**Background**

A limb-fitting service runs clinics that fit electrically driven hands and also lend them out for trial. Loan hands are knocked against door frames, leaned on and passed between users. The service needs a myoelectric prosthetic hand: left, medium size, for adults who already wear an arm socket with electrodes and a battery. It will take 600 a year.

**Goals**

- Power, key and tripod grips, and pointing. Each finger must stop on the object by itself.
- Each fingertip holds 1.3 kg with the finger straight; the thumb tip holds 1.5 kg.
- A grip stays closed when the signal ends or the battery is empty.
- Fingers close from straight to fist within 1.2 s.
- A finger knocked on its back gives way. A straight finger takes 50 N at its tip, from either side, undamaged.
- A clinic can exchange a finger or its drive with hand tools and no soldering.

**Constraints**

- Mass 520 g, wrist coupling included.
- From the wrist face to the middle fingertip at most 210 mm. Palm, without the thumb, at most 95 mm wide and 56 mm thick.
- The wrist is a quick-release coupling of the Otto Bock pattern: 38 mm across, held by three M2.5 screws on a 21 mm circle. In it sits a 14 mm coaxial socket with four contacts, rated 8 A.
- The socket supplies 7.4 V and two electrode signals.
- Use from -5 to 40 °C. The clinic fits an outer glove against rain and dirt.

We are a small maker of medical devices with our own machining, printing, assembly and test rooms. Regular suppliers cover mouldings in plastic, rubber and metal powder, castings, forgings, sheet and wire work, gears, coatings, heat treatment and electronics.

The designer's answer:

## What a straight finger asks

The length limit allows 39 mm from knuckle to middle joint on the long fingers and 35 mm on the short ones. The middle joint will follow the knuckle, near straight by 1.29° per degree. A load 36 mm beyond that joint then acts on 39 + 36 + 1.29 × 36 = 121 mm.

- Grip: 1.3 kg is 12.8 N, so the knuckle needs 12.8 × 0.121 = 1.55 N m.
- Leaning: 50 N gives 6.1 N m, which the structure must carry and the motor need not.
- Thumb: 14.7 N on at most 87 mm needs 1.28 N m.

## Five motors in a hand

| Choice | Taken | Rejected, and why |
|---|---|---|
| Finger motors | one per finger, in the palm | In the finger: the 41 mm motor is longer than the 39 mm segment. One shared motor: fingers don't stop separately without clutches |
| Drive layout | motor folded behind the screw | In line: 61 + 41 = 102 mm below the knuckle, where the wrist plate leaves 99 mm, and 93 at the little finger |
| Holding a grip | self-locking screw | Spur gears alone: need a brake or current |
| Middle joint | coupling rod | Second motor: no room, and wires across the knuckle |
| Thumb swing | by hand, on a detent | Sixth motor: mass that the hand can't spare |

Folded, a drive ends 68 mm below the knuckle, screw heads included. The drives converge toward the wrist. At the gear plate, the widest piece there at 16.1 mm, their axes come as close as 16.3 mm.

## A finger drive that locks

A 12 mm motor with a 6:1 head drives a 24:32 spur pair and an M4 × 0.7 screw. The thread climbs at 3.6°, and greased friction of 0.1 on its flanks holds up to 6.6°, so it locks. The same friction leaves 35% efficiency.

Wiring and bridge limit the stall to 2 A, or 8.7 N mm at the motor. Thrust is 2π × 8.7 × 8 × 0.81 × 0.35 / 0.7 = 177 N. The lever is shortest a few degrees from straight, 12.0 mm, which gives 2.12 N m. Guide friction is estimated at 13%, pivots and spring at 0.11 N m. About 1.74 N m remains against 1.55.

The ram travels 22 mm. At 16,000 rpm it moves 23 mm/s and closes the finger in 0.94 s.

With the finger quite straight the lever is 12.2 mm, so leaning on the pad pulls the ram with 6.1 / 0.0122 = 500 N. A 4 × 9 × 4 thrust ball bearing, rated 640 N static, takes that. Opposite thrust passes through a flanged bush into the gear plate, between two screws.

## Giving way to a knock

The link from the ram ends on a pin in a curved slot of the inner segment. A knock on the back slides the slot along the pin and folds the finger 33° while the drive stands still. A torsion spring in the middle joint brings it back. The spring is light, so a light push on the back also folds the finger.

The S-shaped rod crosses from behind the knuckle to the pad side of the middle joint, clear of the link and over the spring.

## The thumb

The palm is full, so the thumb's drive lies in the thumb: a 10 mm motor, a 16:1 head and an M4 screw. Thrust is 2π × 4.1 × 16 × 0.8 × 0.35 / 0.7 = 165 N. On at least 11.3 mm that is 1.86 N m, or about 1.75 after the pivots. Nut and drive tube each rock on two pins, so the screw isn't bent. A steel link turns the tip.

The bracket swings 68° between side and opposed positions. Its ball detent lets go at about 36 N × tan 66° × 10.6 mm = 0.86 N m. Two fingers on the thumb pad ask for an estimated 0.5.

## Skeleton, skin and how each piece is made

The drives lie in grooves of the chassis, over a floor of 1.7 mm, thicker at the little finger. Ribs 6.7 mm deep, floor included, run between them into the knuckle bar.

| Pieces | Material | Process and what it asks |
|---|---|---|
| Chassis | 7075-T6 | milled from plate; pockets with 3.2 mm corners, but for one of 1 mm. Cast A380 would yield too early, and 6061-T6 would leave no margin |
| Drive housings | 6061-T6 | constant extruded section; bore, stop and bearing seat cut in one set-up |
| Wrist plate | 6061-T6 | turned, drilled |
| Knuckle lugs | A380 | die-cast with draft, reamed; their screws clamp metal on metal |
| Segments, fingertips, thumb shells, cheek, rods, gear covers | PA6-GF30 | injection moulded; fingertips and thumb split at mid-plane |
| Back cover | PC-ABS | injection moulded; lets radio through |
| Gaiters, mode key | EPDM | moulded; folds strip off the core |
| Pads | NBR | compression moulded, with a tongue trapped by the shells |
| Lead screws, axles, pinions | stainless 303 | turned; pinions hobbed |
| Screw gears | brass | turned, hobbed |
| Rams, nut, bushes, gland | phosphor bronze | turned; nut milled |
| Thumb post and bracket, clevises, drive tube | 7075-T6 | milled or turned |
| Gear plates; drive links; thumb link | 7075-T6; brass; stainless 304 | laser cut, holes finished in a jig |
| Springs | stainless 301 | wound |
| Detent segment | stainless 420 | milled, hardened against the ball |

Motors, thrust bearings, detent screw, Hall switch, magnet, pins, screws, coupling and coaxial socket are bought.

## Current and wires

Five stalled motors would draw 4 × 2 + 1 = 9 A through an 8 A socket. The controller therefore lets three fingers and the thumb tighten first, 7 A, and the last finger after them. Each bridge has a resettable fuse. At 45 °C a finger's holds 0.9 A against 0.6 A at rated torque.

The 48 × 46 mm board lies under the back cover, and every motor plugs into it. No wire crosses a finger joint. The thumb's wires pass close to the swing axis and are tied at the motor and the post.

## Building and opening it

Each drive is assembled with PFPE grease, then dowelled and screwed into the chassis. Each finger follows, on its lug, and is pinned to its drive from the little-finger side; only the index's lug is screwed on before its finger. Thumb, board, gaiters and cover come last. Three screws open the back.

## Check against the brief

- Each finger stops by itself: met, each has its own motor and current limit.
- Grips: to be tested. The joint ranges cover them; tripod is set at thumb 11°, index 43°, middle finger 49°.
- Fingertip 1.3 kg: not yet shown. With thread friction of 0.1 it is 1.74 / 0.121 = 14 N at the worst place, near straight, against 12.8; with 0.12 only 12.5 N remain. It depends on the grease, whose friction must be measured; if it is too high, the spur pair needs a higher ratio.
- Thumb 1.5 kg: met by calculation, 1.75 / 0.087 = 20 N against 14.7, with the thumb wide open.
- Grip held without power: met, the screws lock, at 3.6° where friction holds up to 6.6°.
- Closing time: met by calculation, 0.94 s, or 1.0 s with the 6% of speed that spring and pivots cost, against 1.2 s, for a finger that meets nothing; with cold grease to be tested.
- Knock on the back: met, 33° of fold from straight, less as the finger closes.
- 50 N on a straight fingertip: to be tested. The chassis is estimated at 240 MPa beside a wire window, where 6061-T6 would begin to yield, with no margin. The chassis is therefore milled from 7075-T6, which yields above 450 MPa, 1.9 times that stress; it is 4% heavier and its plate costs more. A load on the back ends, after the fold, on the bush and gear plate; that path and the plastic rods and segments must still be calculated.
- Exchange at the clinic: to be tested. Screws, plugs and pressed pins need only hand tools, but a finger's neighbour toward the little finger may have to come off first. A drive comes out toward the palm, after the board and the palm gaiter, which is bonded to the thumb's and must peel off with it.
- Mass 520 g: missed, at an estimated 600 g. Motors and coupling alone weigh 134 g. The 80 g too many are more than all four finger motors weigh, so small trims won't remove them. Can the service use a hand of 600 g, or must we work out a lighter skeleton and lighter drives, at some cost in strength or grip?
- Size: met, 189 mm from the wrist plate's lower face to the fingertip and 209.6 with the coupling, of 210 allowed; 85 mm wide over the knuckle cheek, of 95; 50 mm thick, of 56.
- Wrist coupling, socket and supply: met, 38 mm across with three M2.5 screws on 21 mm, a 14 mm socket with four contacts, and at most 7 A of its 8 at 7.4 V; both electrode signals reach the board.
- Temperature: to be tested. Nothing is sealed, so the hand relies on its outer glove.
- 600 a year: open. Moulding and die-casting suit that number; the machining hours, the chassis's above all, have to be worked out against our shop's capacity.

The model that follows still has the full 600 g. We won't release the hand until a fingertip has held its 1.3 kg, until chassis and finger have passed the 50 N test from either side, and until you have accepted the hand's 600 g or we have brought it down to 520 g.

design.py (build123d, millimetres) builds the pieces and their assembly, and ends with product, the parts list, where each made piece names the folder of its shop programs. Its other words: bodies: what moves as one, the first standing still; joins: how the copies of a body hold; joints: a tree, each at 0 in the pose drawn; stops: copies that meet at the end of a range; loops: pins that close a linkage; couples: gears, screws, belts and cables; followers: pushed along until they touch; springs: their two ends; order: each copy with the way it comes from, and how far; show: about six seconds of the product at work; stands: false if it is held, hung or bolted down; mounted: what a wall, door or bench holds; slings: cloth or cord fast to two bodies; part_of: the larger machine; yearly: how many are made in a year; spec: the ratings, loads, sizes and flows of such a product; drives: what moves each axis; tools: tool points with their payload; harnesses: wires and cables with their ends, holds and runs, cut to length. Part 1 of 3:

FILE: design.py
"""Myoelectric prosthetic hand, left, medium: four linkage fingers on lead-screw drives, and a driven thumb that swings by hand.

The palm faces -y and the little finger is at +x. Finger and thumb pieces have X along the digit, Y toward its pad and Z along its axle.
Drive pieces have Z along the lead screw, from the level of the knuckle, and Y toward the back of the hand.
"""
import math
from collections import namedtuple
from functools import cache

from build123d import *


DRAFT = 1
SLACK = 0.2  # between mouldings that move past each other
TAP_DRILL = {1.6: 1.25, 2: 1.6, 2.5: 2.05, 3: 2.5, 4: 3.3, 8: 6.8}

# Fingers. x, y: the ram's axis at the knuckle's height z; fan about y, yaw about the ram; bend: the knuckle's angle
Finger = namedtuple("Finger", "x y z fan yaw length short bend")
LONG, SHORT, LITTLE_LESS = 39, 35, 2
LONG_BEND, SHORT_BEND, CURL = 86, 82.5, 96  # the middle joint stands at CURL when the knuckle is bent so far
FINGERS = {
    "index": Finger(-30.4, -10.2, 124.5, -3, 8, SHORT, 0, 11),
    "middle": Finger(-10, -10.2, 127.5, 0.5, -2, LONG, 0, LONG_BEND),
    "ring": Finger(8.4, -10.2, 126, 2.5, -3, LONG, 0, LONG_BEND),
    "little": Finger(26.8, -13.2, 121.5, 4.5, -5, SHORT, LITTLE_LESS, SHORT_BEND),
}
KNUCKLE_RANGE = 90
RAM_OFFSET = 12.2  # ram axis to knuckle axis
ROD_ANCHOR, ROD_PIN = (7, -4.9), (4.3, 6.7)  # on the lug, on the outer segment
DRIVE_PIN, SLOT_MID, SLOT_END, SLOT_W = (12.5, 9), (15.9, 8.4), (19.2, 7.1), 2.1
PIN_RIB = ((8.3, 6.5), (14.9, 16))  # the near face of the ribs that bear the drive pin
LINK_WINDOW, FORK_START, END_WALL = 21.3, (6.6, 11.4), 1.3  # in an inner segment: end of the link's window, start of the far fork at the back and at the front, the wall there
FLANK_MARKS, FLANK_MARK_D = ((9.5, -2.5, 7.35), (-8.5, -1, 7.05)), 2.8  # round dimples in its flanks, from the knuckle and from the middle joint
AXLE_D, AXLE_PLAY, AXLE_THREAD, AXLE_TAP, AXLE_SEAT = 4, 0.04, 2.5, 5, 5.1
KNUCKLE_AXLE, THUMB_AXLE = 14, 21
JOINT_PIN, JOINT_PIN_L, PIN, ROD_PIN_L, SLOT_PIN_L, CLEVIS_PIN_L, THUMB_PIN_L = 3, 14, 2, 8, 14, 6, 16
MOULDED_PLAY, KNURL = 0.15, 0.08  # play of a moulded hole on a pin that turns; oversize of a pressed pin's knurl in its reamed hole
LUG_HALF, LUG_FOOT, LUG_FOOT_T, LUG_TOP, LUG_BACK = 4.5, -8.5, 2.8, 12.5, -13.4
LUG_SCREWS, LUG_PEG, LUG_PEG_D, LUG_PEG_L = [(-7.3, -6.7), (-7.3, 6.7)], -3, 3, 2  # as near the axle as a key gets past the finger
LUG_FOOT_HALF, LUG_SHOULDER, LUG_SHOULDER_T = 9, -9.7, 5  # the foot rises to a shoulder behind its screws
LUG_SLOT, LUG_SLOT_DRAFT = 3, 2.4  # at its floor; it widens to 3.7 where the rod begins
ROD_T, ROD_SLOT, SPRING_SLOT, TONGUE_HALF = 3.4, 3.8, 6.1, 4.2
FINGER_WALL = 1.4
OUTER_ROWS = ((3, -6.8, 7, 6.9, 3), (10, -7.2, 7.4, 7.2, 3), (16, -6.5, 7.9, 7.1, 2.7), (23, -3.7, 9, 6.5, 2.5), (30, -0.4, 10.3, 5.6, 2.4), (36, 1.3, 11.2, 5.1, 2.5), (43.5, 2.9, 12, 4.7, 2.3))
OUTER_DOME = 4.5
PAD_SEAT, PAD_KEY, NAIL = ((13, 3.7, 1.5), (46, 8.7, 1)), (28.5, 33.5), ((29, -0.3), (45, 5.2))
OUTER_SCREWS = [(15, -2.2), (26, 1.4), (35.5, 4.5)]
OUTER_PEG, OUTER_PEG_D, OUTER_PEG_L = (31, 2.6), 1.4, 1.3  # with the rod pin it locates the lid on the shell
TAPPER_D, TAPPER_L, TAPPER_SEAT = 1.6, 5, 1.6
# The spring in the middle joint straightens the finger against its weight, and keeps the drive pin at the end of its slot
SPRING_WIRE, SPRING_R, SPRING_COILS, SPRING_PITCH, SPRING_PRELOAD, SPRING_HUB = 0.7, 3.8, 7, 0.72, 65, 6.4
SPRING_LEGS = ((7.9, 2), (9, 2))  # length and lean of the leg in the inner and in the outer segment
LINK_L, LINK_T, LINK_R, LINK_LEAD_IN = 13, 3, 2.2, 2.5
CHEEK_IN, CHEEK_OUT, CHEEK_SEAT, CHEEK_BOSS, CHEEK_SCREW = 7.9, 12.2, 10.9, 12, (-12.4, -10.3)

# Finger drive: 12 mm gear motor 6:1, spur pair 24:32, M4 lead screw
MODULE, PINION_TEETH, GEAR_TEETH, BACKLASH = 0.4, 24, 32, 0.04
CENTRES = MODULE * (PINION_TEETH + GEAR_TEETH) / 2
SCREW_D, LEAD, SCREW_TIP, THREAD_END = 4, 0.7, -29.7, -57.6
BEARING_D, BEARING_W, WASHER_T, COLLAR_D, COLLAR_T = 9, 4, 1.2, 6.8, 0.8  # thrust ball bearing F4-9M, and the screw's collar under it
JOURNAL_D, JOURNAL_L, FLANGE_T, END_PLAY = 6, 1.5, 0.6, 0.1  # the bush in which the screw turns
COLLAR_AT = FLANGE_T + END_PLAY  # from the mouth of the bearing's seat
BEARING_AT = COLLAR_AT + COLLAR_T
SEAT_DEPTH = BEARING_AT + BEARING_W
MOTOR_D, MOTOR_L, MOTOR_PILOT, MOTOR_BOLTS, SHAFT_D, SHAFT_FLAT, PRESS, GLUE_GAP = 12, 41, 5, 9.5, 3, 1.2, 0.03, 0.03
SHANK_D = SCREW_D - GLUE_GAP  # it runs in the bush; the bearing's shaft washer is bonded to it
HOUSING_W, HOUSING_BACK, HOUSING_NOSE, HOUSING_EAR = 14, 20.2, 5.4, 1.7
HOUSING_FOOT, HOUSING_STEP, HOUSING_TOP, GUIDE_D, GUIDE_LEAD_IN = -61, -27, -19, 9.4, 0.4
WAIST, WAIST_W, MOTOR_BORE, HOUSING_TAP = (-55, -29.5), 10.4, 12.3, 4.2
PLATE_T, GEAR_TOP, GEAR_W, CUP_DEPTH, CUP_WALL = 1.5, -62.8, 2.6, 3.3, 0.9
PLATE_SCREWS, CUP_SCREWS = [(-6, 0), (6, 0)], [(-4.9, 17.8), (4.9, 17.8)]  # the lead screw's thrust lands between the plate's screws
PLATE_HEAD, PLATE_SINK, PLATE_RIM = 3, 3.4, 0.1  # ISO 7046 M1.6 and its countersink; how far the plate stands out round the cover
MOTOR_SCREWS = [(-MOTOR_BOLTS / 2, CENTRES), (MOTOR_BOLTS / 2, CENTRES)]
MOUNT_SCREWS, DOWEL_L, DOWEL_SEAT = [(3.5, -33), (-3.5, -51)], 4, 2.5
MOUNT_DOWELS = [(-x, z) for x, z in MOUNT_SCREWS]
RAM_D, RAM_TOP, RAM_L, RAM_NUT, STUD_D, STUD_PITCH, STUD_L = 7, -4, 29.5, 6, 5.5, 0.5, 3.5  # from the clevis pin
STOP_D, STOP_T, STOP_BORE = 7.8, 1.5, 8  # the flange at the ram's foot, and the bore that it travels in
CLEVIS_D, CLEVIS_EDGE = 6.5, 0.15  # it follows the ram into the guide with 0.25 free all round
CLEVIS_TOP, CLEVIS_SLOT, CLEVIS_FLOOR, STUD_NECK, RAM_PLAY = 2.5, 3.2, -2.7, 4.7, 0.06
LEAD_OUT = -24.6  # where the motor's wires leave it

# Palm: z, thumb side, little-finger side, front, back; fullness at the front of those sides, and at the back
PALM_ROWS = ((27, -24, 24, -24, 24, 2, 2, 2), (34, -31, 27.5, -26, 23.7, 2.4, 2.2, 2.35), (45, -37.5, 32, -26, 23.1, 2.5, 2.9, 3.05), (58, -41, 35.7, -25.5, 22.3, 2.6, 3.7, 3.2),
             (76, -42, 38, -23.3, 21.3, 2.55, 4, 3.4), (95, -43.3, 39.5, -22.5, 20.5, 2.6, 4.2, 4.1), (118, -43.5, 39.5, -22.5, 15.5, 2.7, 4.2, 6))
SKIN_FOOT = PALM_ROWS[0][0]
GAITER_WALL, GAITER_LIP, LIP_SQUEEZE, GAITER_RISE, COVER_WALL = 2, 1.2, 0.2, 3, 1.5
BEADS, BEAD_INSET, BEAD_R, BEAD_H = ((50, 64), (68, 92)), 3, 0.9, 1.5  # on the gaiter's lip, between the cover's ribs
BAR_EDGE, BAR_ARCH = ((-50, 106.5), (-10, 111.5), (50, 103)), 150  # the lower edge of the knuckle bar
RIB_COUNT, RIB_FIRST, RIB_PITCH = 6, 2, 4.6
PLEATS = (((94, 76), (91, 62), (93, 47)), ((84, 77), (80, 63), (82, 50)), ((61, 79), (58, 66), (60, 54)), ((43, 77), (42, 68), (42.5, 58)))  # bearing from +x, height
# Round the ball of the thumb: bearing and height of the skirt's edge and of its root; how high its folds and valleys stand, from the edge inward; how far the folds lean outward
SKIRT = ((179, 53, 152, 52, (11.5, 1.7, 12, 1.7), 20), (179, 68, 152, 57, (11.5, 1.7, 12, 1.7), 18), (173, 78.5, 149, 58, (9.2, 1.7, 8.5, 1.7), 18), (159, 83, 145, 62, (5, 1.7, 6.2, 1.7), 8),
         (137, 83, 140, 62, (5.4, 1.7, 6.5, 1.7), 0), (108, 74, 131, 60, (3.6, 2.2, 4.4, 3.4), 0), (94, 54, 130, 52, (3.4, 2.4, 3.8, 3.8), 0), (99, 36.5, 131, 45, (3.7, 3, 5, 5), 0),
         (122, 28.7, 137, 43, (5, 4, 7.5, 7.5), 0), (151, 28.7, 141, 43, (6, 2.4, 7, 6.4), 3), (178, 37, 149, 45.5, (11, 1.8, 11, 1.8), 16))
SKIRT_WALL, SKIRT_RIM, SKIRT_BOND, FOLD_PITCH, FOLD_R = 1, 1.6, 3.6, 4.45, 1.1  # the folds are deepest behind the thumb, where the swing draws them out
BUTTON_X, BUTTON_Z, BUTTON_W, BUTTON_H, BUTTON_SEAT, BUTTON_STEM = -3, 76, 15, 23, 20.4, 16.55  # mode key on the back

# Chassis, in y: front face, crest of the ribs between the drives, pocket floor, back face, top of the bosses
CHASSIS_FRONT, CHASSIS_STEP, CHASSIS_FLOOR, CHASSIS_BACK, BOSS_TOP = -4.5, 5, 9, 11.7, 13.2
PLATE_INSET, WALL_OUT = 6.5, 1  # from the skin to the back plate; on the thumb side it stands further out, for a wall that joins it to the rail
RIB_FOOT, WELL_TOP = 62, 112  # the ribs carry the rams' pull up into the knuckle bar
BAR_END, BAR_TOP, BOSS_D, WIRE_HOLE, DOWEL_FIT = 37, 120, 5, 7.1, 2.02
BUSH_D, BUSH_BORE, BUSH_L = 7, 6, 8
LUG_SEATS = {"index": (-20, 9.5), "middle": (-20, 20), "ring": (-8.6, 20), "little": (-7.6, 20)}  # across each ram
LUG_TAP, CHEEK_TAP, BOSS_TAP, COVER_RIBS = 5.8, 6.6, 4.4, (48, 66, 94)
CHANNEL, RELIEFS = (-70, -16.5), ((-69, -55), (-47, -37))  # along each drive; pockets under the little finger's
WINDOWS = ((-67, -57), RELIEFS[1])  # under each long finger's drive: at its gears, and between its mounts
BOARD_X, BOARD_Z, BOARD_W, BOARD_H, BOARD_T, BOARD_CORNER = -3, 69, 48, 46, 1, 1
BOARD_SCREWS = [(-20, -7.5), (20, -7.5), (-21, 12.5), (21, 12.5)]
SOCKET_PITCH = 11.9
BOARD_SOCKETS = {**{f"J{k}": (2.5 - k) * SOCKET_PITCH for k in range(1, 5)}, "J5": -17.7, "J6": 0, "J7": 16.2}  # along the board's edges
MOTOR_SOCKETS = {"index": "J1", "middle": "J2", "ring": "J3", "little": "J4", "thumb": "J5"}
WRIST_PINS = ["OPEN", "CLOSE", *4 * ["GND"], *4 * ["VBAT"]]
SWITCH_PINS = ["+3V3", "GND", "SWING"]
COVER_SCREWS, COVER_SEAT = [(-31, 82), (25, 82), (0, 32)], 1.2
FOOT_SCREWS, FOOT_DOWELS, FOOT_TOP = [(x, y) for x in (-13, 13) for y in (-1.4, 7)], [(-6.8, 6.5), (6.8, 6.5)], 34.5

# Wrist: quick-release coupling of the Otto Bock pattern with its coaxial socket
WRIST_D, WRIST_LOW, WRIST_TOP, WRIST_SPIGOT, WRIST_EDGE = 48, 21, 28.5, 42.6, 3.5
WEB_HOLES, WEB_HOLE_R, WEB_HOLE_D = (65, 115, 235, 270, 305), 14.5, 7.5  # they lighten the plate, and the coupling covers them
COUPLING_D, COUPLING_TOP, COUPLING_BOLTS, COUPLING_WEB, COAX_NECK = 38, 24, 21, 4, 8

# Thumb
SWING_AT, SWING_RANGE, THUMB_ARM = (-15, -17.5, 51), 68, (-15.5, -11.5)
THUMB_LEAN, THUMB_RANGE, TIP_JOINT = 39, (-8, 36), (60, -10)
THUMB_WALL, SLEEVE_WALL, TIP_EAR_IN, TIP_EAR_OUT, NECK_R = 1.5, 1.4, 5.5, 7.8, 9.3
THUMB_ROWS = ((7.7, -20.2, 5, 12.4, 2.6), (25, -20.8, 4.9, 12.3, 2.3), (38, -21.2, 4.2, 12.1, 2.2), (57, -21.3, 1.8, 11.5, 2.3))
# The ball of the thumb gaiter is flatter toward the palm, which leaves room for the folds
SLEEVE_ROWS = ((-20, -21.5, 20, 19, 2, -3, -5), (8, -22, 18.3, 17.8, 2.1, -6.5, -3.6), (14, -22.1, 14.2, 15.9, 2.2, -4.4, -1.7), (19, -22.2, 9.5, 14.5, 2.3, -1.6, -0.5),
               (25, -22.3, 6.8, 13.8, 2.3), (38, -22.6, 5.6, 13.5, 2.2), (50.5, -22.7, 4.1, 13.1, 2.25))
SLEEVE_DOME, CUFF_STRETCH, CUFF_RIM = 20, 0.75, 0.5
CUFF_GROOVE, CUFF_GROOVE_DEPTH = (47.5, 49.5), 0.6  # round the thumb, for the bead in the cuff
TIP_ROWS = ((-12, -11.3, 12, 11.5, 2.4), (5, -11.3, 11.3, 11.2, 2.4), (11, -10.8, 8.8, 10.1, 2.3), (18, -9, 8, 8.8, 2.2), (24, -5.2, 9.6, 7.8, 2.2), (36, -2.6, 11.2, 7, 2.2))
TIP_DOMES = dict(start=11, end=6)
TIP_SEAT, TIP_KEY, TIP_SCREWS = ((11.9, 2.2, 3), (28.5, 2.8, 1), (31, -8, 1), (40, -8, 1)), (23.8, 27), [(10, -5.5), (21.5, -1.2)]
TIP_NAIL, TIP_VENT, TIP_VENT_D = ((21, -6.4), (32, -0.8)), (5, 8.5), 1.6
TIP_PIN, THUMB_ANCHOR, NUT_PIN = (8.4, 3.6), (1.5, -4.8), (2.8, -11.9)  # on the tip; on the bracket, with the thumb as drawn
THUMB_SCREWS, THUMB_LINK_T = [(14, 1.8), (32, 1.7), (44, -18.8)], 2.5
THUMB_ROOMS = ((10.15, 26), (28.5, 50.5))  # between the bulkheads of the shells
# Thumb drive: 10 mm gear motor 16:1, tang coupling, M4 screw. Tube and nut each rock on two pins, so the screw is loaded along its axis only
THUMB_MOTOR_D, THUMB_MOTOR_FACE, THUMB_MOTOR_L, MOTOR_SWAY = 10, 21.4, 36, (-0.2, 1.6)  # sway: of its tail, across the thumb
TUBE_D, TUBE_FOOT, TUBE_TOP, TUBE_NECK, TUBE_SWAY = 12, 8.6, 30.4, 5, 0.7
TRUNNION, TRUNNION_L, TRUNNION_SEAT, TRUNNION_BOSS, TRUNNION_RIB = (19.4, -11.4), 8, 3, 5.6, 1.3
TANG, TANG_FOOT, THUMB_SCREW_END, THUMB_SCREW_TIP, THUMB_THREAD_END = 1.2, 18.2, 20.7, -8.4, 8.2
GLAND_D, GLAND_PITCH, GLAND_L, GLAND_PILOT, GLAND_STEP, GLAND_NECK, GLAND_FLATS, GLAND_MOUTH = 10, 0.5, 3.8, 10.2, 0.8, 9.3, 11, 0.8  # step: length of pilot and of thread relief
GLAND_TAP, GLAND_CORE = GLAND_L + 0.8, GLAND_L + 1.8
THUMB_SEAT = TUBE_FOOT + GLAND_L - FLANGE_T  # collar and thrust bearing lie above it as they do above the foot of a finger's housing
NUT_SIZE, NUT_W, NUT_L, NUT_SEAT, NUT_SEAT_D, NUT_PIN_D, NUT_PIN_L = 7, 10, 6, 2.2, 2.55, 2.5, 5
# Thumb bracket, post and detent, under the gaiter
FORK_GAP, FORK_HALF, FORK_ROOT, HUB_R, HUB_LOW, HUB_TOP, DETENT_Z = NUT_W + 0.2, 7.9, 4, 10.8, -8.2, 1, -3.6
MAGNET_AT, MAGNET_HOLE, MAGNET_SEAT = 7.5, 3.1, 1.3  # beside the post, and 0.3 under the stop face
SEGMENT_BACK, SEGMENT_HALF, SEGMENT_T, SEGMENT_SLOT, SEGMENT_PIN, SEGMENT_PIN_L = 6, 8.3, 5.9, 6, 8.3, 8
POST_W, POST_LUG, POST_BACK, POST_PLAY, POST_TAP, POST_HOLES = 12, 4, 27, 0.1, 7, [(-3.2, -5.9), (3.2, 5.9)]
POST_LOW, POST_TOP = HUB_LOW - POST_PLAY - POST_LUG, HUB_TOP + POST_PLAY + POST_LUG
TIE_AT, TIE_Z, TIE_HOLE = 14.5, 2.7, 3  # a hole across the post, for the tie of the thumb's wires
PLUNGER_D, PLUNGER_L, PLUNGER_BALL, PLUNGER_STROKE, DETENT_D, DETENT_DEPTH, SETTING_HOLE = 8, 16, 4.5, 1.5, 4.1, 1, 4
BALL_OUT = (PLUNGER_BALL - math.sqrt(PLUNGER_BALL ** 2 - DETENT_D ** 2)) / 2
POST_AT = SWING_AT[0], SWING_AT[2] + DETENT_Z
POST_SCREWS = [(POST_AT[0] + x, POST_AT[1] + z) for x, z in POST_HOLES]

UP, DOWN = (Align.CENTER, Align.CENTER, Align.MIN), (Align.CENTER, Align.CENTER, Align.MAX)


# ---------------------------------------------------------------- outlines and lofts
def turned(point, angle):
    c, s = math.cos(math.radians(angle)), math.sin(math.radians(angle))
    return point[0] * c - point[1] * s, point[0] * s + point[1] * c


def corners(*points):
    """The circles (x, y, r) that round a polygon's corners (x, y, radius), anticlockwise; r is negative in a hollow corner."""
    if sum(a[0] * b[1] - a[1] * b[0] for a, b in zip(points, points[1:] + points[:1])) < 0:
        points = points[::-1]
    circles = []
    for before, here, after in zip(points[-1:] + points[:-1], points, points[1:] + points[:1]):
        p, r = Vector(*here[:2]), here[2] if len(here) > 2 else 0.4
        u, v = (Vector(*before[:2]) - p).normalized(), (Vector(*after[:2]) - p).normalized()
        centre = p + (u + v) * (r / abs(u.cross(v).Z))
        circles.append((centre.X, centre.Y, math.copysign(r, v.cross(u).Z)))
    return circles


def belt_edges(circles, grow=0.0, z=0.0):
    """Tangents and arcs round circles (x, y, r), anticlockwise."""
    rings = [(Vector(x, y, z), r + grow) for x, y, r in circles]
    spans = []
    for (a, ra), (b, rb) in zip(rings, rings[1:] + rings[:1]):
        heading = math.atan2((b - a).Y, (b - a).X) + math.asin((ra - rb) / (b - a).length)
        out = Vector(math.sin(heading), -math.cos(heading))
        spans.append((a + out * ra, b + out * rb))
    edges = []
    for (a, b), (c, _) in zip(spans, spans[1:] + spans[:1]):
        edges += [Edge.make_line(a, b), Edge.make_tangent_arc(b, b - a, c)]
    return edges


def belt(circles, grow=0.0, z=0.0):
    return Wire(belt_edges(circles, grow, z))


def outline(circles, grow=0.0):
    return Face(belt(circles, grow))


def drafted(circles, *levels, draft=DRAFT, full=0.0):
    """A prism along Z through the levels, which has its full size at z = full and tapers away from there."""
    return Solid.make_loft([belt(circles, -abs(z - full) * math.tan(math.radians(draft)), z) for z in levels], ruled=True)


@cache
def eased(rows, count):
    """Rows at even steps, on curves that pass through the given ones and never overshoot them."""
    steps = [math.hypot(b[0] - a[0], max(abs(v - u) for u, v in zip(a[1:], b[1:]))) for a, b in zip(rows, rows[1:])]
    rates = [[(v - u) / h for u, v in zip(a, b)] for a, b, h in zip(rows, rows[1:], steps)]
    slopes = [rates[0], *([2 * p * q / (p + q) if p * q > 0 else 0 for p, q in zip(a, b)] for a, b in zip(rates, rates[1:])), rates[-1]]
    out = []
    for i in range(count):
        s, k = i * sum(steps) / (count - 1), 0
        while k < len(steps) - 1 and s > steps[k]:
            s, k = s - steps[k], k + 1
        t, h = s / steps[k], steps[k]
        out.append([(1 + 2 * t) * (1 - t) ** 2 * a + t * (1 - t) ** 2 * h * p + t * t * (3 - 2 * t) * b + t * t * (t - 1) * h * q for a, b, p, q in zip(rows[k], rows[k + 1], slopes[k], slopes[k + 1])])
    return out


def reach(angle, a, b, n):
    """A point of the oval with half-axes a and b; n: 2 an ellipse, 4 nearly square."""
    c, s = math.cos(angle), math.sin(angle)
    r = (abs(c) ** n + abs(s) ** n) ** (-1 / n)
    return a * r * c, b * r * s


def section(x, y0, y1, half, n, dy, dz, slope, floor):
    """A digit's section at x, with draft from its middle plane; with a floor, only the half above it."""
    y, a, low = (y0 + y1) / 2, (y1 - y0) / 2, floor or 0
    lean, edges = min(slope * half, 0.5 * a), []
    for side in (1, -1):
        spots = [reach(k * math.pi / 12, 1, 1, n) for k in range(13)]
        points = [Vector(x, y + (a - lean * v) * u, low + side * (half - low) * round(v, 9)) + Vector(0, dy, dz) * round(v * v, 9) * (side > 0) for u, v in spots]
        ways = [Vector(0, -lean, way * side * half).normalized() * (points[1] - points[0]).length for way in (1, -1)]
        edges.append(Edge.make_spline(points, ways, parameters=list(range(13)), scale=False))
    return Wire(edges if floor is None else [edges[0], Edge.make_line((x, y0, low), (x, y1, low))])


@cache
def body(rows, wall=0.0, start=0.0, end=0.0, half=False):
    """A smooth solid along X through rows (x, y0, y1, half width, n, and any shift dy, dz of its +Z side), with domes of the depths start and end. With a wall: the room inside it."""
    rows = [(*row, 0, 0)[:7] for row in rows]
    if wall:
        near = [(rows[max(k - 1, 0)], rows[min(k + 1, len(rows) - 1)]) for k in range(len(rows))]
        rows = [(r[0], *(r[i] + way * wall * math.hypot(1, (b[i] - a[i]) / (b[0] - a[0])) for i, way in ((1, 1), (2, -1), (3, -1))), *r[4:]) for r, (a, b) in zip(rows, near)]
    for way, depth in ((1, start), (-1, end)):
        (x, y0, y1, z, n, dy, dz), *rest = rows[::way]
        y, a = (y0 + y1) / 2, (y1 - y0) / 2
        dome = [(x + way * (wall + (depth - wall) * (1 - math.sqrt(1 - f * f))), y - a * f, y + a * f, z * f, n, dy * f, dz * f) for f in (0.12, 0.25, 0.4, 0.55, 0.7, 0.8, 0.9, 0.97, 1)]
        rows = ((dome if depth else [(x - way * bool(wall), y0, y1, z, n, dy, dz)]) + rest)[::way]
    rows = eased(tuple(rows), 24)
    near = [(rows[max(k - 1, 0)], rows[min(k + 1, len(rows) - 1)]) for k in range(len(rows))]
    steep = [min(math.hypot(1, max(abs(b[1] - a[1]), abs(b[2] - a[2])) / (b[0] - a[0])), 4) for a, b in near]
    return Solid.make_loft([section(*r, math.tan(math.radians(1.5 * DRAFT)) * s, -0.5 * bool(wall) if half else None) for r, s in zip(rows, steep)])


@cache
def palm(side, wall=0.0):
    """The front (side -1) or the back (side 1) of the palm as a solid. With a wall: the room inside it."""
    sections = []
    for z, x0, x1, y0, y1, n0, n1, n2 in eased(PALM_ROWS, 16):
        z -= 0.2 * bool(wall)
        flare = wall * (1 + 0.3 * max(0, 1 - (z - SKIN_FOOT) / 25))
        low, depth = -side * 0.5 * bool(wall), (y1 if side > 0 else -y0) - wall + 0.5 * bool(wall)
        lean, points = depth * math.tan(math.radians(1.5 * DRAFT)), []
        for k in range(21):
            u, v = reach(k * math.pi / 20, 1, 1, n2 if side > 0 else n1 if k < 10 else n0)
            points.append(Vector(((x1 if k < 10 else -x0) - flare - lean * v) * u, low + side * depth * round(v, 9), z))
        ways = [Vector(-lean, way * side * depth).normalized() * (points[1] - points[0]).length for way in (1, -1)]
        sections.append(Wire([Edge.make_spline(points, ways, parameters=list(range(21)), scale=False), Edge.make_line(points[-1], points[0])]))
    return Solid.make_loft(sections)


@cache
def palm_row(z):
    rows = eased(PALM_ROWS, 60)
    a, b = next((a, b) for a, b in zip(rows, rows[1:]) if b[0] >= z)
    return [u + (v - u) * (z - a[0]) / (b[0] - a[0]) for u, v in zip(a, b)]


def on_palm(bearing, z, lift=0.0):
    """The point of the palm's face at a height and a bearing (0 the little finger's side, 180 the thumb's)."""
    _, x0, x1, y0, _, n0, n1, _ = palm_row(z)
    a, b, n = (x1 if bearing < 90 else -x0) + lift, lift - y0, n1 if bearing < 90 else n0
    c, s = turned((1, 0), bearing)
    x, y = reach(math.atan2(s / b, c / a), a, b, n)
    return Vector(x * (1 - y * math.tan(math.radians(1.5 * DRAFT)) / a), -y, z)


def cord(points, radius):
    """A round bead along a smooth line."""
    path, rings = Edge.make_spline(points), []
    for k in range(len(points) + 4):
        at, along = path @ (k / (len(points) + 3)), path % (k / (len(points) + 3))
        outward = Vector(at.X, at.Y) * math.copysign(1, radius)
        rings.append(Wire.make_circle(abs(radius), Plane(at, outward - along * outward.dot(along), along)))
    return Solid.make_loft(rings)


def arch_outline():
    left, crown, right = BAR_EDGE
    return corners((*crown, BAR_ARCH), right, (right[0], 140), (left[0], 140), left)


def arch_z(x):
    (cx, cz, _), (x0, z0), (x1, z1) = arch_outline()[0], BAR_EDGE[1], BAR_EDGE[0 if x < BAR_EDGE[1][0] else 2]
    slope = (z1 - z0) / (x1 - x0)
    return cz + math.sqrt(BAR_ARCH ** 2 - (x - cx) ** 2) if abs(x - cx) < BAR_ARCH * abs(slope) else z0 + slope * (x - x0)


def front(y):
    """The plane of the front view (x, z) at that y; its normal points out of the palm."""
    return Plane.XZ.offset(-y)


def above_arch(rise, y0=-40, y1=40):
    """All that lies above the knuckle bar's lower edge, raised by rise."""
    return Solid.extrude(front(y0) * Pos(0, rise) * outline(arch_outline()), (0, y1 - y0, 0))


# ---------------------------------------------------------------- linkages and places
def rod_span(length, bend, curl):
    x, y = turned(ROD_PIN, curl)
    return Vector(*turned((length + x, y), bend)) - Vector(*ROD_ANCHOR)


def rod_length(length):
    return round(rod_span(length, LONG_BEND if length == LONG else SHORT_BEND, CURL).length, 2)


def curl_of(length, bend):
    """The middle joint's angle that the coupling rod gives."""
    low, high = -20, 125
    for _ in range(30):
        curl = (low + high) / 2
        low, high = (curl, high) if rod_span(length, bend, curl).length > rod_length(length) else (low, curl)
    return curl


def heading(span):
    return Rot(0, 0, math.degrees(math.atan2(span.Y, span.X)))


def ram_height(bend):
    x, y = turned(DRIVE_PIN, bend)
    return x - math.sqrt(LINK_L ** 2 - (y - RAM_OFFSET) ** 2)


Places = namedtuple("Places", "drive motor ram knuckle inner joint outer rod link")


def places(f):
    drive = Pos(f.x, f.y, f.z) * Rot(0, f.fan, 0)
    knuckle = drive * Rot(0, 0, f.yaw) * Plane((0, RAM_OFFSET, 0), (0, 0, 1), (1, 0, 0)).location
    inner, curl, clevis = knuckle * Rot(0, 0, f.bend), curl_of(f.length, f.bend), Vector(ram_height(f.bend), RAM_OFFSET)
    joint = inner * Pos(f.length, 0)
    return Places(drive, drive * Pos(0, CENTRES), drive * Pos(0, 0, clevis.X) * Rot(0, 0, f.yaw), knuckle, inner, joint, joint * Rot(0, 0, curl),
                  knuckle * Pos(*ROD_ANCHOR) * heading(rod_span(f.length, f.bend, curl)), knuckle * Pos(clevis) * heading(Vector(*turned(DRIVE_PIN, f.bend)) - clevis))


def spot(place, x=0.0, y=0.0, z=0.0):
    return (place * Pos(x, y, z)).position


def way(place, x=0.0, y=0.0, z=1.0):
    return spot(place, x, y, z) - spot(place)


AT = {name: places(f) for name, f in FINGERS.items()}
SWING = Pos(*SWING_AT)
ON_BRACKET = Plane((*THUMB_ARM, 0), (0, 0, 1), (0, 1, 0)).location * Rot(0, 0, -THUMB_LEAN)
THUMB = SWING * ON_BRACKET
ON_THUMB = Pos(*TIP_JOINT) * Rot(0, 0, THUMB_LEAN)
TIP = THUMB * ON_THUMB
THUMB_AXIS = Plane(Pos(*TRUNNION) * heading(Vector(*TRUNNION) - Vector(*NUT_PIN)) * Plane.YZ.offset(-TRUNNION[0]).location)
NUT_AT = TRUNNION[0] - math.dist(TRUNNION, NUT_PIN)
GLAND_FACE = round(TRUNNION[0] - math.dist(TRUNNION, turned(NUT_PIN, -THUMB_RANGE[0])) + NUT_L / 2, 2)  # the nut meets it with the thumb wide open
THUMB_SPAN = spot(ON_THUMB, *TIP_PIN) - Vector(*THUMB_ANCHOR)
BOARD = Plane((BOARD_X, BOSS_TOP, BOARD_Z), (-1, 0, 0), (0, 1, 0)).location
BOSSES = [(BOARD_X - x, BOARD_Z + y) for x, y in BOARD_SCREWS] + COVER_SCREWS
FLIP, BACKWARD = Rot(180, 0, 0), Rot(-90, 0, 0)
MAGNET = Rot(0, 0, -SWING_RANGE) * Pos(MAGNET_AT, HUB_R - MAGNET_SEAT, DETENT_Z) * BACKWARD
SEGMENT = Rot(0, 0, -SWING_RANGE / 2) * Pos(0, 0, DETENT_Z)
OPEN_STOP = round(ram_height(0) + RAM_TOP - RAM_L + STOP_T, 2)  # the shoulder that the ram's flange meets with the finger straight
INDEX_CURL = curl_of(SHORT, FINGERS["index"].bend)


# ---------------------------------------------------------------- fingers
def lug_moulding():
    taper = math.tan(math.radians(DRAFT))
    seat, heel, side = LUG_FOOT + LUG_FOOT_T, LUG_BACK - 0.6, LUG_FOOT_HALF
    with BuildPart() as lug:
        with BuildSketch():
            add(outline(corners((-12, LUG_BACK - 0.25, 2), (LUG_TOP, LUG_BACK + 0.25, 7), (LUG_TOP, -3.6, 4), (2.2, 4.55, 4.5), (-12, 4.85, 2))))
        extrude(amount=6, both=True)
        with BuildSketch(Plane.XZ):
            Polygon((-20, -LUG_HALF - 20 * taper), (20, 20 * taper - LUG_HALF), (20, LUG_HALF - 20 * taper), (-20, LUG_HALF + 20 * taper), align=None)
        extrude(amount=20, both=True, mode=Mode.INTERSECT)
        flanks = lug.faces().sort_by(Axis.Z)
        fillet(flanks[0].edges() + flanks[-1].edges(), 1.3)
        split(bisect_by=Plane.YZ.offset(seat - 1))
        # the foot, stepped down to the seats of its screws
        with BuildPart():
            half = [(heel, side, 2), (-5, side, 2), (0, LUG_HALF + 0.5, 3), (5, LUG_HALF + 0.5, 1.5)]
            foot = drafted(corners(*half, *[(y, -z, r) for y, z, r in half[::-1]]), 0, LUG_SHOULDER_T, draft=2 * DRAFT)
            add(Plane.YZ.offset(LUG_FOOT) * foot.fillet(0.8, foot.faces().sort_by(Axis.Z)[-1].edges()))
            extrude(outline(corners((seat, LUG_SHOULDER, 0.5), (seat + 4, LUG_SHOULDER - 0.6), (seat + 4, 8), (seat, 8))), amount=side + 1, both=True, mode=Mode.SUBTRACT)
        # slot for the coupling rod
        for floor, back in ((seat + 0.4, -10.8), (8, -16)):
            half = LUG_SLOT / 2
            slot = drafted(corners((back, -half, 0.8), (8, -half, 0.8), (8, half, 0.8), (back, half, 0.8)), floor, 15, draft=-LUG_SLOT_DRAFT, full=seat)
            add(Plane.YZ * slot.fillet(0.5, slot.faces().sort_by(Axis.Z)[0].edges()), mode=Mode.SUBTRACT)
        with Locations(Plane.YZ.offset(LUG_FOOT) * Pos(LUG_PEG, 0)):
            Cone(LUG_PEG_D / 2 - 0.15, LUG_PEG_D / 2 - 0.03, LUG_PEG_L, align=DOWN)  # locating peg
    return lug.part


def make_knuckle_lug():
    """Die-cast, so that its screws clamp metal on metal. 50 N on the back of the fingertip lift each by 430 N, half its preload."""
    with BuildPart() as lug:
        add(lug_moulding())
        Hole(AXLE_D / 2)
        with Locations(ROD_ANCHOR):
            Hole(PIN / 2)
        with Locations(*[Plane.YZ.offset(LUG_FOOT + LUG_FOOT_T) * Pos(*at) for at in LUG_SCREWS]):
            Hole(1.1, LUG_FOOT_T)
    return lug.part


def cheek_reliefs():
    """Room in the cheek for the lug's foot and the end of the knuckle bar"""
    bar = LITTLE.knuckle.inverse() * Solid.make_box(6, 40, 20, Plane((BAR_END - 6, -15, FINGERS["little"].z + LUG_FOOT - 20)))
    return [bar, drafted(corners((LUG_FOOT - 0.4, -16), (LUG_FOOT + LUG_SHOULDER_T + 0.3, -16), (LUG_FOOT + LUG_SHOULDER_T + 0.3, -2.8, 1), (LUG_FOOT - 0.4, -2.8, 1)), 5, 9.2, full=5)]


def make_knuckle_cheek():
    """Guards the little finger's knuckle and carries the outer end of its axle."""
    with BuildPart() as cheek:
        add(drafted([(0, 0, 7), (-10.2, 6.4, -4), (-14.9, 1.2, 1), (-14.9, -12.6, 1), (5.6, -6.6, 8), (11.4, -3.4, 2), (9.2, 1.2, -2)], CHEEK_IN, CHEEK_OUT, full=CHEEK_IN))
        fillet(cheek.faces().sort_by(Axis.Z)[-1].edges(), 0.8)
        add(cheek_reliefs(), mode=Mode.SUBTRACT)
        with Locations((0, 0, KNUCKLE_AXLE / 2)):
            Cylinder(2.35, 1.5, align=UP)
        with Locations((0, 0, CHEEK_OUT)):
            Cone(CHEEK_BOSS / 2, CHEEK_BOSS / 2 - 0.8, 0.4, align=UP)
            CounterBoreHole(1.35, AXLE_SEAT / 2, CHEEK_OUT - CHEEK_SEAT)
            with Locations(CHEEK_SCREW):
                CounterSinkHole(1.1, 2.24, counter_sink_angle=90)
    return cheek.part


def spring_leg(outer):
    """Root and tip of a leg of the finger spring, about the middle joint of the segment that it presses on."""
    length, lean = SPRING_LEGS[outer]
    side = 1 if outer else -1
    return turned((0, -SPRING_R), -side * lean), turned((side * length, -SPRING_R), -side * lean)


def inner_rows(length):
    return (-7, -8, 8, 7.5, 3.6), (4, -11.4, 12.2, 7.6, 3.7), (12, -11.3, 13.4, 7.6, 3.7), (length - 14, -9.6, 11.4, 7.4, 3.1), (length - 8, -8.2, 7.8, 7.3, 2.9), (length + 7.5, -6.6, 6.4, 7.5, 2.8)


def inner_hollows(length):
    """The room in an inner segment, as it opens toward the knuckle and toward the middle joint."""
    roof = lambda at: -9.7 + 2.9 * (at - 12) / (length - 20)
    wall, ledge = length - FORK_START[0] - END_WALL, spring_leg(False)[1][1] - SPRING_WIRE / 2
    fork = LUG_HALF + SLACK
    with BuildPart() as near:
        for at, half, floor in ((4, 4.63, 8.9), (length - 6, 4.38, 8.5)):
            with BuildSketch(Plane.YZ.offset(at)):
                with Locations(((roof(at) + floor) / 2, 0)):
                    RectangleRounded(floor - roof(at), 2 * half, 2.2)
        loft(ruled=True)
        with BuildSketch(Plane.XZ):
            add(outline(corners((-40, -fork - 0.4), (LUG_TOP + 0.4, 0.13 - fork, 1.2), (LUG_TOP + 0.4, fork - 0.13, 1.2), (-40, fork + 0.4))))
        extrude(amount=15, both=True)
        with BuildSketch(Plane.XZ.offset(-15)):
            add(outline(corners((4, -3.9), (LINK_WINDOW, -3.7, 2), (LINK_WINDOW, 3.7, 2), (4, 3.9))))
        extrude(amount=10)
        # two ribs close in on the drive link: they bear its pin, and back the link while the pin is pressed in or out
        (x0, y0), (x1, y1) = PIN_RIB
        with BuildPart(mode=Mode.SUBTRACT):
            extrude(outline(corners((x0, y0, 0.6), (SLOT_END[0] - 1, SLOT_END[1] - SLOT_W, 3), (length, SLOT_END[1] - SLOT_W - 0.3), (length, y1), (x1, y1))), amount=6, both=True)
            with BuildSketch(Plane.XZ):
                Polygon((x0, -ROD_SLOT / 2 - 0.1), (length + 1, 0.15 - ROD_SLOT / 2), (length + 1, ROD_SLOT / 2 - 0.15), (x0, ROD_SLOT / 2 + 0.1), align=None)
            extrude(amount=20, both=True, mode=Mode.SUBTRACT)
        # the end wall, on whose edge the spring's leg bears
        extrude(outline(corners((wall - 0.2, -12), (length, -12), (length, ledge - 0.1), (wall - 0.2, ledge, 0.2))), amount=6, both=True, mode=Mode.SUBTRACT)
    fork = TONGUE_HALF + 1.5 * SLACK
    with BuildPart() as far:
        for start, radius, side in zip(FORK_START, (0.5, 3), (1, -1)):
            with BuildSketch(Plane.XZ):
                add(outline(corners((length - start, start / 100 - fork, radius), (length + 40, -fork - 0.4), (length + 40, fork + 0.4), (length - start, fork - start / 100, radius))))
            extrude(amount=15 * side)
    return near.part, far.part


def inner_segment(length, hole=JOINT_PIN):
    with BuildPart() as inner:
        add(body(inner_rows(length), end=6.5))
        ears = [(-12, -17, 1), (9.8, -17, 1), (6.2, -6.8, 2), (0, 0, -5.2), (6.3, 7.2, 2), (8, 17, 1), (-12, 17, 1)]
        add(drafted(ears, -9, 0, 9, draft=-DRAFT), mode=Mode.SUBTRACT)
        add(inner_hollows(length), mode=Mode.SUBTRACT)
        # the drive pin slides along this slot when a blow folds the finger
        with BuildSketch():
            SlotArc(Edge.make_three_point_arc(DRIVE_PIN, SLOT_MID, SLOT_END), SLOT_W)
            Circle((AXLE_D + MOULDED_PLAY) / 2)
            with Locations((length, 0)):
                Circle(hole / 2)
        extrude(amount=9, both=True, mode=Mode.SUBTRACT)
        with Locations(Pos(0, 0, KNUCKLE_AXLE / 2 - 0.1), FLIP * Pos(0, 0, KNUCKLE_AXLE / 2 - 0.1)):
            Cylinder(AXLE_SEAT / 2, 2, align=UP, mode=Mode.SUBTRACT)
        with Locations(*[Pos(start + x, y) * turn * Pos(0, 0, z) for start, (x, y, z) in zip((0, length), FLANK_MARKS) for turn in (FLIP, Rot())]):
            Cone(FLANK_MARK_D / 2, FLANK_MARK_D / 2 + 0.2, 1, align=UP, mode=Mode.SUBTRACT)
    return inner.part


def make_long_inner_segment():
    return inner_segment(LONG)


def make_short_inner_segment():
    return inner_segment(SHORT)


def pad_zone(seat, grow=0.0):
    """What lies on the pad's side of its seat."""
    circles = [(x, y, r + grow) for x, y, r in corners(*seat, (seat[-1][0], 20, 1), (seat[0][0], 20, 1))]
    return drafted(circles, -13, 0, 13, draft=-DRAFT)


def pad_key(seat, key, play=0.0):
    """A tongue under the pad that the two halves trap"""
    (x0, y0, _), (x1, y1, _) = seat[:2]
    with BuildPart() as tongue:
        with Locations(Pos(x0, y0) * heading(Vector(x1 - x0, y1 - y0)) * Pos(sum(key) / 2 - x0, -0.4)):
            Box(key[1] - key[0] + play, 2.6 + play, 2 + play)
    return tongue.part


def nail(line):
    """The flat of the nail on the back of a tip."""
    root, end = line
    return drafted(corners((*root, 1), end, (end[0], -12), (root[0] - 1, -12)), -1, 9, draft=-2 * DRAFT)


def screw_bosses(spots, heads, clip):
    with BuildPart() as bosses:
        with Locations(*spots):
            Cone(*((2.55, 2.8) if heads else (1.8, 2.05)), 14, align=UP)
        add(clip, mode=Mode.INTERSECT)
    return bosses.part


def screw_holes(spots, heads):
    """Wells for the heads in one half, pilot holes in the other."""
    with BuildPart() as holes:
        with Locations(*spots):
            if heads:
                Cylinder(0.9, TAPPER_SEAT, align=UP)
                with Locations((0, 0, TAPPER_SEAT)):
                    Cone(1.6, 1.8, 12, align=UP)
            else:
                Cylinder(0.65, TAPPER_L - TAPPER_SEAT + 0.5, align=UP)
    return holes.part


def outer_slot():
    """Room for the rod's eye and the spring, whose leg bears on its roof"""
    roof = spring_leg(True)[1][1] - SPRING_WIRE / 2
    return corners((-9, -12), (2, -12), (2, roof), (9.7, roof), (9.7, 14), (-9, 14))


def outer_room(less):
    with BuildPart() as room:
        add(Pos(-less, 0) * body(OUTER_ROWS, FINGER_WALL, end=OUTER_DOME, half=True))
        add(drafted(corners((11.2, -12), (26 - less, -12), (26 - less, 4.2), (11.2, 2.2)), -1, 9, full=-1), mode=Mode.INTERSECT)
    return room.part


def outer_half(less, heads, hole=PIN):
    back = Pos(-less, 0)
    with BuildPart() as half:
        add(back * body(OUTER_ROWS, end=OUTER_DOME, half=True))
        add([back * pad_zone(PAD_SEAT), back * nail(NAIL)], mode=Mode.SUBTRACT)
        add(drafted(corners((-5, -12), (7.4, -12), (7.4, 1.5, 3), (11, 12), (-5, 12)), -1, 9, draft=-DRAFT, full=-1), mode=Mode.SUBTRACT)
        add(drafted([(0, 0, 5.9), (9.5, -4.6, 1), (9.5, 3, 1), (*ROD_PIN, 2.9)], 0, TONGUE_HALF))
        add(outer_room(less), mode=Mode.SUBTRACT)
        add(back * (screw_bosses(OUTER_SCREWS[:2], heads, body(OUTER_ROWS, FINGER_WALL / 2, end=OUTER_DOME, half=True))))
        add(back * screw_holes(OUTER_SCREWS, heads), mode=Mode.SUBTRACT)
        add(back * pad_key(PAD_SEAT, PAD_KEY, 0.1), mode=Mode.SUBTRACT)
        extrude(outline(outer_slot()), amount=SPRING_SLOT / 2, both=True, mode=Mode.SUBTRACT)
        with Locations((*ROD_PIN, ROD_SLOT / 2)):
            Cone(2.4, 2.6, (SPRING_SLOT - ROD_SLOT) / 2, align=UP)
        Cone(SPRING_HUB / 2 - 0.05, SPRING_HUB / 2, SPRING_SLOT / 2, align=UP)  # the spring's arbor
        with Locations(back * Pos(*OUTER_PEG)):
            if heads:
                Cone(OUTER_PEG_D / 2 + 0.03, OUTER_PEG_D / 2 - 0.02, OUTER_PEG_L + SLACK, align=UP, mode=Mode.SUBTRACT)
            else:
                Cone(OUTER_PEG_D / 2 - 0.1, OUTER_PEG_D / 2, OUTER_PEG_L, align=DOWN)
        Hole((JOINT_PIN + MOULDED_PLAY) / 2)
        with Locations(ROD_PIN):
            Hole(hole / 2)
        if heads:
            mirror(about=Plane.XY, mode=Mode.REPLACE)
    return half.part


def make_fingertip_shell():
    return outer_half(0, False)


def make_fingertip_lid():
    return outer_half(0, True)


def make_little_fingertip_shell():
    return outer_half(LITTLE_LESS, False)


def make_little_fingertip_lid():
    return outer_half(LITTLE_LESS, True)


def make_finger_pad():
    with BuildPart() as pad:
        add(body(OUTER_ROWS, end=OUTER_DOME))
        add(pad_zone(PAD_SEAT), mode=Mode.INTERSECT)
        add(pad_key(PAD_SEAT, PAD_KEY))
    return pad.part


def rod_outline(length):
    """An S that passes under the drive link's eye at the end of the fold slot, and over the spring. The line of the pins stays inside its section."""
    span = rod_length(length)
    return [(0, 0, 4.3), (span - 15, 3, 6), (span - 5.9, -5.4, -4.6), (span, 0, 2.9), (span - 3.8, 0.6, 3.7), (span - 9.2, 8.9, -6), (8, 7.5, -6)]


def coupling_rod(length):
    span = rod_length(length)
    with BuildPart() as rod:
        add(drafted(rod_outline(length), -ROD_T / 2, 0, ROD_T / 2, draft=3 * DRAFT))
        with Locations((0, 0), (span, 0)):
            Hole((PIN + MOULDED_PLAY) / 2)
    return rod.part


def make_long_coupling_rod():
    return coupling_rod(LONG)


def make_short_coupling_rod():
    return coupling_rod(SHORT)


def spring_wrap(curl):
    return 360 * SPRING_COILS + curl - SPRING_LEGS[0][1] - SPRING_LEGS[1][1]


def spring_rise(curl):
    return SPRING_PITCH * spring_wrap(curl) / 360


def return_spring(curl):
    """Torsion spring on the middle joint's pin, which straightens the finger."""
    rise = spring_rise(curl)
    root, tip = (Vector(*p, -rise / 2) for p in spring_leg(False))
    with BuildPart() as spring:
        with BuildLine() as wire:
            Line(tip, root)
            add(Rot(0, 0, SPRING_LEGS[0][1] - 90) * Edge.make_helix(SPRING_PITCH, rise, SPRING_R, center=(0, 0, -rise / 2)))
            Line(*(Vector(*turned(p, curl), rise / 2) for p in spring_leg(True)))
        with BuildSketch(Plane(tip, z_dir=root - tip)):
            Circle(SPRING_WIRE / 2)
        sweep(path=wire.wire())
    return spring.part


def make_finger_spring():
    return return_spring(CURL)


def make_index_spring():
    return return_spring(INDEX_CURL)


def link_outline():
    return [(0, 0, LINK_R), (3.6, -3, -1.6), (6, -0.6, 1.5), (9, -3, -1.8), (LINK_L, 0, LINK_R), (9, 3, -1.8), (6, 0.6, 1.5), (3.6, 3, -1.6)]


def make_drive_link():
    with BuildPart() as link:
        extrude(outline(link_outline()), amount=LINK_T / 2, both=True)
        for x, d in ((0, PIN + 0.05), (LINK_L, PIN)):
            with Locations((x, 0, LINK_T / 2)):
                CounterSinkHole(d / 2, LINK_LEAD_IN / 2, counter_sink_angle=90)
    return link.part


def axle(length):
    """A sleeve, tapped from both ends for the screws that keep it."""
    with BuildPart() as sleeve:
        Cylinder((AXLE_D - AXLE_PLAY) / 2, length)
        chamfer(sleeve.edges().filter_by(GeomType.CIRCLE), 0.2)
        Hole(2.05 / 2)
        with Locations(Pos(0, 0, length / 2), FLIP * Pos(0, 0, length / 2)):
            Hole(AXLE_THREAD / 2, AXLE_TAP)
    return sleeve.part

def make_knuckle_axle():
    return axle(KNUCKLE_AXLE)


# ---------------------------------------------------------------- finger drive
def housing_outline():
    side, (ear, _) = HOUSING_W / 2, PLATE_SCREWS[1]
    half = [(ear + 0.3, -3.3, -1.5), (ear, 0, HOUSING_EAR), (side + 2, 2.3, -2), (side - 1, HOUSING_BACK - 1, 1)]
    return [(0, 0, HOUSING_NOSE), *half, *[(-x, y, r) for x, y, r in half[::-1]]]


def gearbox_outline():
    side, back = HOUSING_W / 2 - 0.1, HOUSING_BACK - 0.2
    return [(0, 0, 7.95), (side + 2, 4.6, -2), (side - 2, back - 2, 2), (2 - side, back - 2, 2), (-side - 2, 4.6, -2)]


def make_drive_housing():
    with BuildPart() as housing:
        with BuildSketch(Plane.XY.offset(HOUSING_FOOT)):
            add(outline(housing_outline()))
            Circle(RAM_D / 2, mode=Mode.SUBTRACT)
            with Locations((0, CENTRES)):
                Circle(MOTOR_BORE / 2, mode=Mode.SUBTRACT)
        extrude(amount=HOUSING_STEP - HOUSING_FOOT)
        with BuildSketch(Plane.XY.offset(HOUSING_STEP)):
            Circle(GUIDE_D / 2)
            Circle(RAM_D / 2, mode=Mode.SUBTRACT)
        extrude(amount=HOUSING_TOP - HOUSING_STEP)
        chamfer(housing.faces().sort_by(Axis.Z)[-1].inner_wires()[0].edges(), GUIDE_LEAD_IN)
        # flats save weight, and open the motor's bore to the air
        with Locations(*[(side * (WAIST_W / 2 + 2), 0, WAIST[0]) for side in (-1, 1)]):
            Box(4, 60, WAIST[1] - WAIST[0], align=UP, mode=Mode.SUBTRACT)
        with Locations((0, 0, HOUSING_FOOT)):
            Cylinder(STOP_BORE / 2, OPEN_STOP - HOUSING_FOOT, align=UP, mode=Mode.SUBTRACT)
            Cylinder(BEARING_D / 2, SEAT_DEPTH, align=UP, mode=Mode.SUBTRACT)
            Cone(BEARING_D / 2 + 0.2, BEARING_D / 2, 0.2, align=UP, mode=Mode.SUBTRACT)
            with Locations(*PLATE_SCREWS, *CUP_SCREWS):
                add(FLIP * tapped(1.6, HOUSING_TAP), mode=Mode.SUBTRACT)
        with Locations(*[Pos(x, HOUSING_BACK, z) * BACKWARD for x, z in MOUNT_SCREWS]):
            Hole(1, 6)
        with Locations(*[Pos(x, HOUSING_BACK, z) * BACKWARD for x, z in MOUNT_DOWELS]):
            Hole(PIN / 2, DOWEL_SEAT)
    return housing.part


def make_gear_plate():
    with BuildPart() as plate:
        with BuildSketch(Plane.XY.offset(HOUSING_FOOT)):
            add(outline(gearbox_outline(), PLATE_RIM))
            Circle(JOURNAL_D / 2, mode=Mode.SUBTRACT)
            with Locations((0, CENTRES)):
                Circle(MOTOR_PILOT / 2, mode=Mode.SUBTRACT)
            with Locations(*CUP_SCREWS):
                Circle(0.9, mode=Mode.SUBTRACT)
        extrude(amount=-PLATE_T)
        with Locations(*[Pos(x, y, HOUSING_FOOT - PLATE_T) * FLIP for x, y in PLATE_SCREWS + MOTOR_SCREWS]):
            CounterSinkHole(0.9, PLATE_SINK / 2, counter_sink_angle=90)
    return plate.part


def make_screw_bush():
    """The lead screw's radial bearing. Its flange centres it in the bearing's seat and takes the thrust of opening."""
    bore, r, flange = SCREW_D / 2, (JOURNAL_D + PRESS) / 2, (BEARING_D - GLUE_GAP) / 2
    return lathe_part([(bore, -JOURNAL_L), (r - 0.2, -JOURNAL_L), (r, 0.2 - JOURNAL_L), (r, 0), (flange, 0), (flange, FLANGE_T), (bore, FLANGE_T)])


def gear_room():
    rim = HOUSING_FOOT - PLATE_T
    return drafted([(0, 0, 7.1), (7.9, 4.7, -2), (0, CENTRES - 0.3, 5.9), (-7.9, 4.7, -2)], rim - CUP_DEPTH, rim + 1, full=rim + 1, draft=0.6 * DRAFT)


def make_gear_cover():
    rim = HOUSING_FOOT - PLATE_T
    with BuildPart() as cup:
        add(drafted(gearbox_outline(), rim - CUP_DEPTH - CUP_WALL, rim, full=rim, draft=0.6 * DRAFT))
        add(gear_room(), mode=Mode.SUBTRACT)
        with Locations(*[(x, y, rim) for x, y in CUP_SCREWS]):
            Hole(0.9)
    return cup.part


def gear_bore():
    """Both gears slide onto a shaft with a flat, and are bonded."""
    with BuildSketch() as bore:
        Circle((SHAFT_D + GLUE_GAP) / 2)
        split(bisect_by=Plane.YZ.offset(SHAFT_FLAT + GLUE_GAP / 2), keep=Keep.BOTTOM)
    return bore.sketch


def spur(teeth):
    pitch = MODULE * teeth / 2
    base, tip, root = pitch * math.cos(math.radians(20)), pitch + MODULE, pitch - 1.25 * MODULE
    involute = lambda r: math.degrees(math.tan(math.acos(min(base / r, 1))) - math.acos(min(base / r, 1)))
    flank = lambda r: 90 / teeth - math.degrees(BACKLASH / 2 / pitch) + involute(pitch) - involute(r)
    with BuildPart() as wheel:
        with BuildSketch(Plane.XY.offset(GEAR_TOP)):
            with BuildLine():
                rising, falling = ([turned((r, 0), side * flank(r)) for r in (root, pitch, tip)] for side in (-1, 1))
                tooth = [Edge.make_three_point_arc(*rising), Edge.make_line(rising[2], falling[2]), Edge.make_three_point_arc(*falling), Edge.make_line(falling[0], turned(rising[0], 360 / teeth))]
                add([edge.rotate(Axis.Z, 360 * k / teeth) for k in range(teeth) for edge in tooth])
            make_face()
            add(gear_bore(), mode=Mode.SUBTRACT)
        extrude(amount=-GEAR_W)
        with Locations((0, 0, GEAR_TOP)):
            Cone(0, SHAFT_D / 2 + 0.2, SHAFT_D / 2 + 0.2, align=DOWN, mode=Mode.SUBTRACT)
    return wheel.part


def make_motor_pinion():
    return spur(PINION_TEETH)


def make_screw_gear():
    return spur(GEAR_TEETH)


def lathe_part(profile):
    with BuildPart() as part:
        with BuildSketch(Plane.XZ):
            Polygon(*profile, align=None)
        revolve(axis=Axis.Z)
    return part.part


def make_lead_screw():
    r, seat, foot, collar = SHANK_D / 2, SHAFT_D / 2, GEAR_TOP - GEAR_W, HOUSING_FOOT + COLLAR_AT
    with BuildPart() as screw:
        add(lathe_part([(0, foot), (seat - 0.2, foot), (seat, foot + 0.3), (seat, GEAR_TOP), (r, GEAR_TOP), (r, collar), (COLLAR_D / 2, collar), (COLLAR_D / 2, collar + COLLAR_T),
                        (r, collar + COLLAR_T), (r, SCREW_TIP - 0.5), (r - 0.5, SCREW_TIP), (0, SCREW_TIP)]))
        with Locations((SHAFT_FLAT + 1, 0, GEAR_TOP)):
            Box(2, 4, 4, align=DOWN, mode=Mode.SUBTRACT)
    return screw.part


def make_ram():
    """A tube whose lower end is the lead screw's nut. Its flange ends the stroke: open on a shoulder of the housing, closed on the bearing's fixed washer."""
    r, foot = (RAM_D - RAM_PLAY) / 2, RAM_TOP - RAM_L
    with BuildPart() as ram:
        add(lathe_part([(0, foot), (STOP_D / 2 - 0.3, foot), (STOP_D / 2, foot + 0.3), (STOP_D / 2, foot + STOP_T), (r, foot + STOP_T), (r, RAM_TOP - 0.3), (r - 0.3, RAM_TOP), (0, RAM_TOP)]))
        with Locations((0, 0, RAM_TOP)):
            Hole(SCREW_D / 2)
            Hole((STUD_D - STUD_PITCH) / 2, RAM_L - RAM_NUT)
            Hole(STUD_D / 2, STUD_L + 1)
    return ram.part


def make_ram_clevis():
    r, stud, neck = CLEVIS_D / 2, STUD_D / 2, STUD_NECK / 2
    with BuildPart() as clevis:
        add(lathe_part([(0, RAM_TOP - STUD_L), (stud - 0.35, RAM_TOP - STUD_L), (stud, RAM_TOP - STUD_L + 0.35), (stud, RAM_TOP - 1), (neck, RAM_TOP - 1), (neck, RAM_TOP), (r - CLEVIS_EDGE, RAM_TOP),
                        (r, RAM_TOP + 2 * CLEVIS_EDGE), (r, CLEVIS_TOP - 0.3), (r - 0.3, CLEVIS_TOP), (0, CLEVIS_TOP)]))
        with Locations((0, 0, CLEVIS_FLOOR)):
            Box(CLEVIS_SLOT, 10, 10, align=UP, mode=Mode.SUBTRACT)
        with Locations(Plane.YZ):
            Hole(PIN / 2)
    return clevis.part


# ---------------------------------------------------------------- thumb
def thumb_rooms():
    return [(body(THUMB_ROWS, THUMB_WALL, half=True) & drafted(corners((start, -30), (end, -30), (end, 10), (start, 10)), -1, 14, full=-1)).solid() for start, end in THUMB_ROOMS]


def thumb_channels(heads):
    """Ways through the bulkheads, in which the motor and the link move freely"""
    low, high = MOTOR_SWAY
    with BuildPart() as motor:
        with BuildSketch(Plane.YZ.offset(TUBE_TOP)):
            with Locations((TRUNNION[1] + (low + high) / 2, 0)):
                SlotCenterToCenter(high - low, THUMB_MOTOR_D + 0.6)
        extrude(amount=TIP_JOINT[0] - TUBE_TOP)
    link = Solid.extrude(Pos(0, 0, -THUMB_LINK_T / 2 - SLACK) * outline(thumb_link_way()), (0, 0, THUMB_LINK_T + 2 * SLACK))
    return [motor.part, link, *([] if heads else [thumb_wire_way()])]


def tube_way():
    return Solid.make_cylinder(TUBE_D / 2 + TUBE_SWAY, TUBE_TOP + 1, THUMB_AXIS)


def thumb_ears():
    x, y = TIP_JOINT
    return [(0, 0, 5.2), (8.6, -12, 1.5), (8.6, -2.5, 1.5)], [(x, y, 4), (x - 8, y + 3.4, 1), (x - 8, y - 3.4, 1)]


def thumb_band(start, end):
    return drafted(corners((start, -30), (end, -30), (end, 10), (start, 10)), -16, 0, 16, draft=-DRAFT)
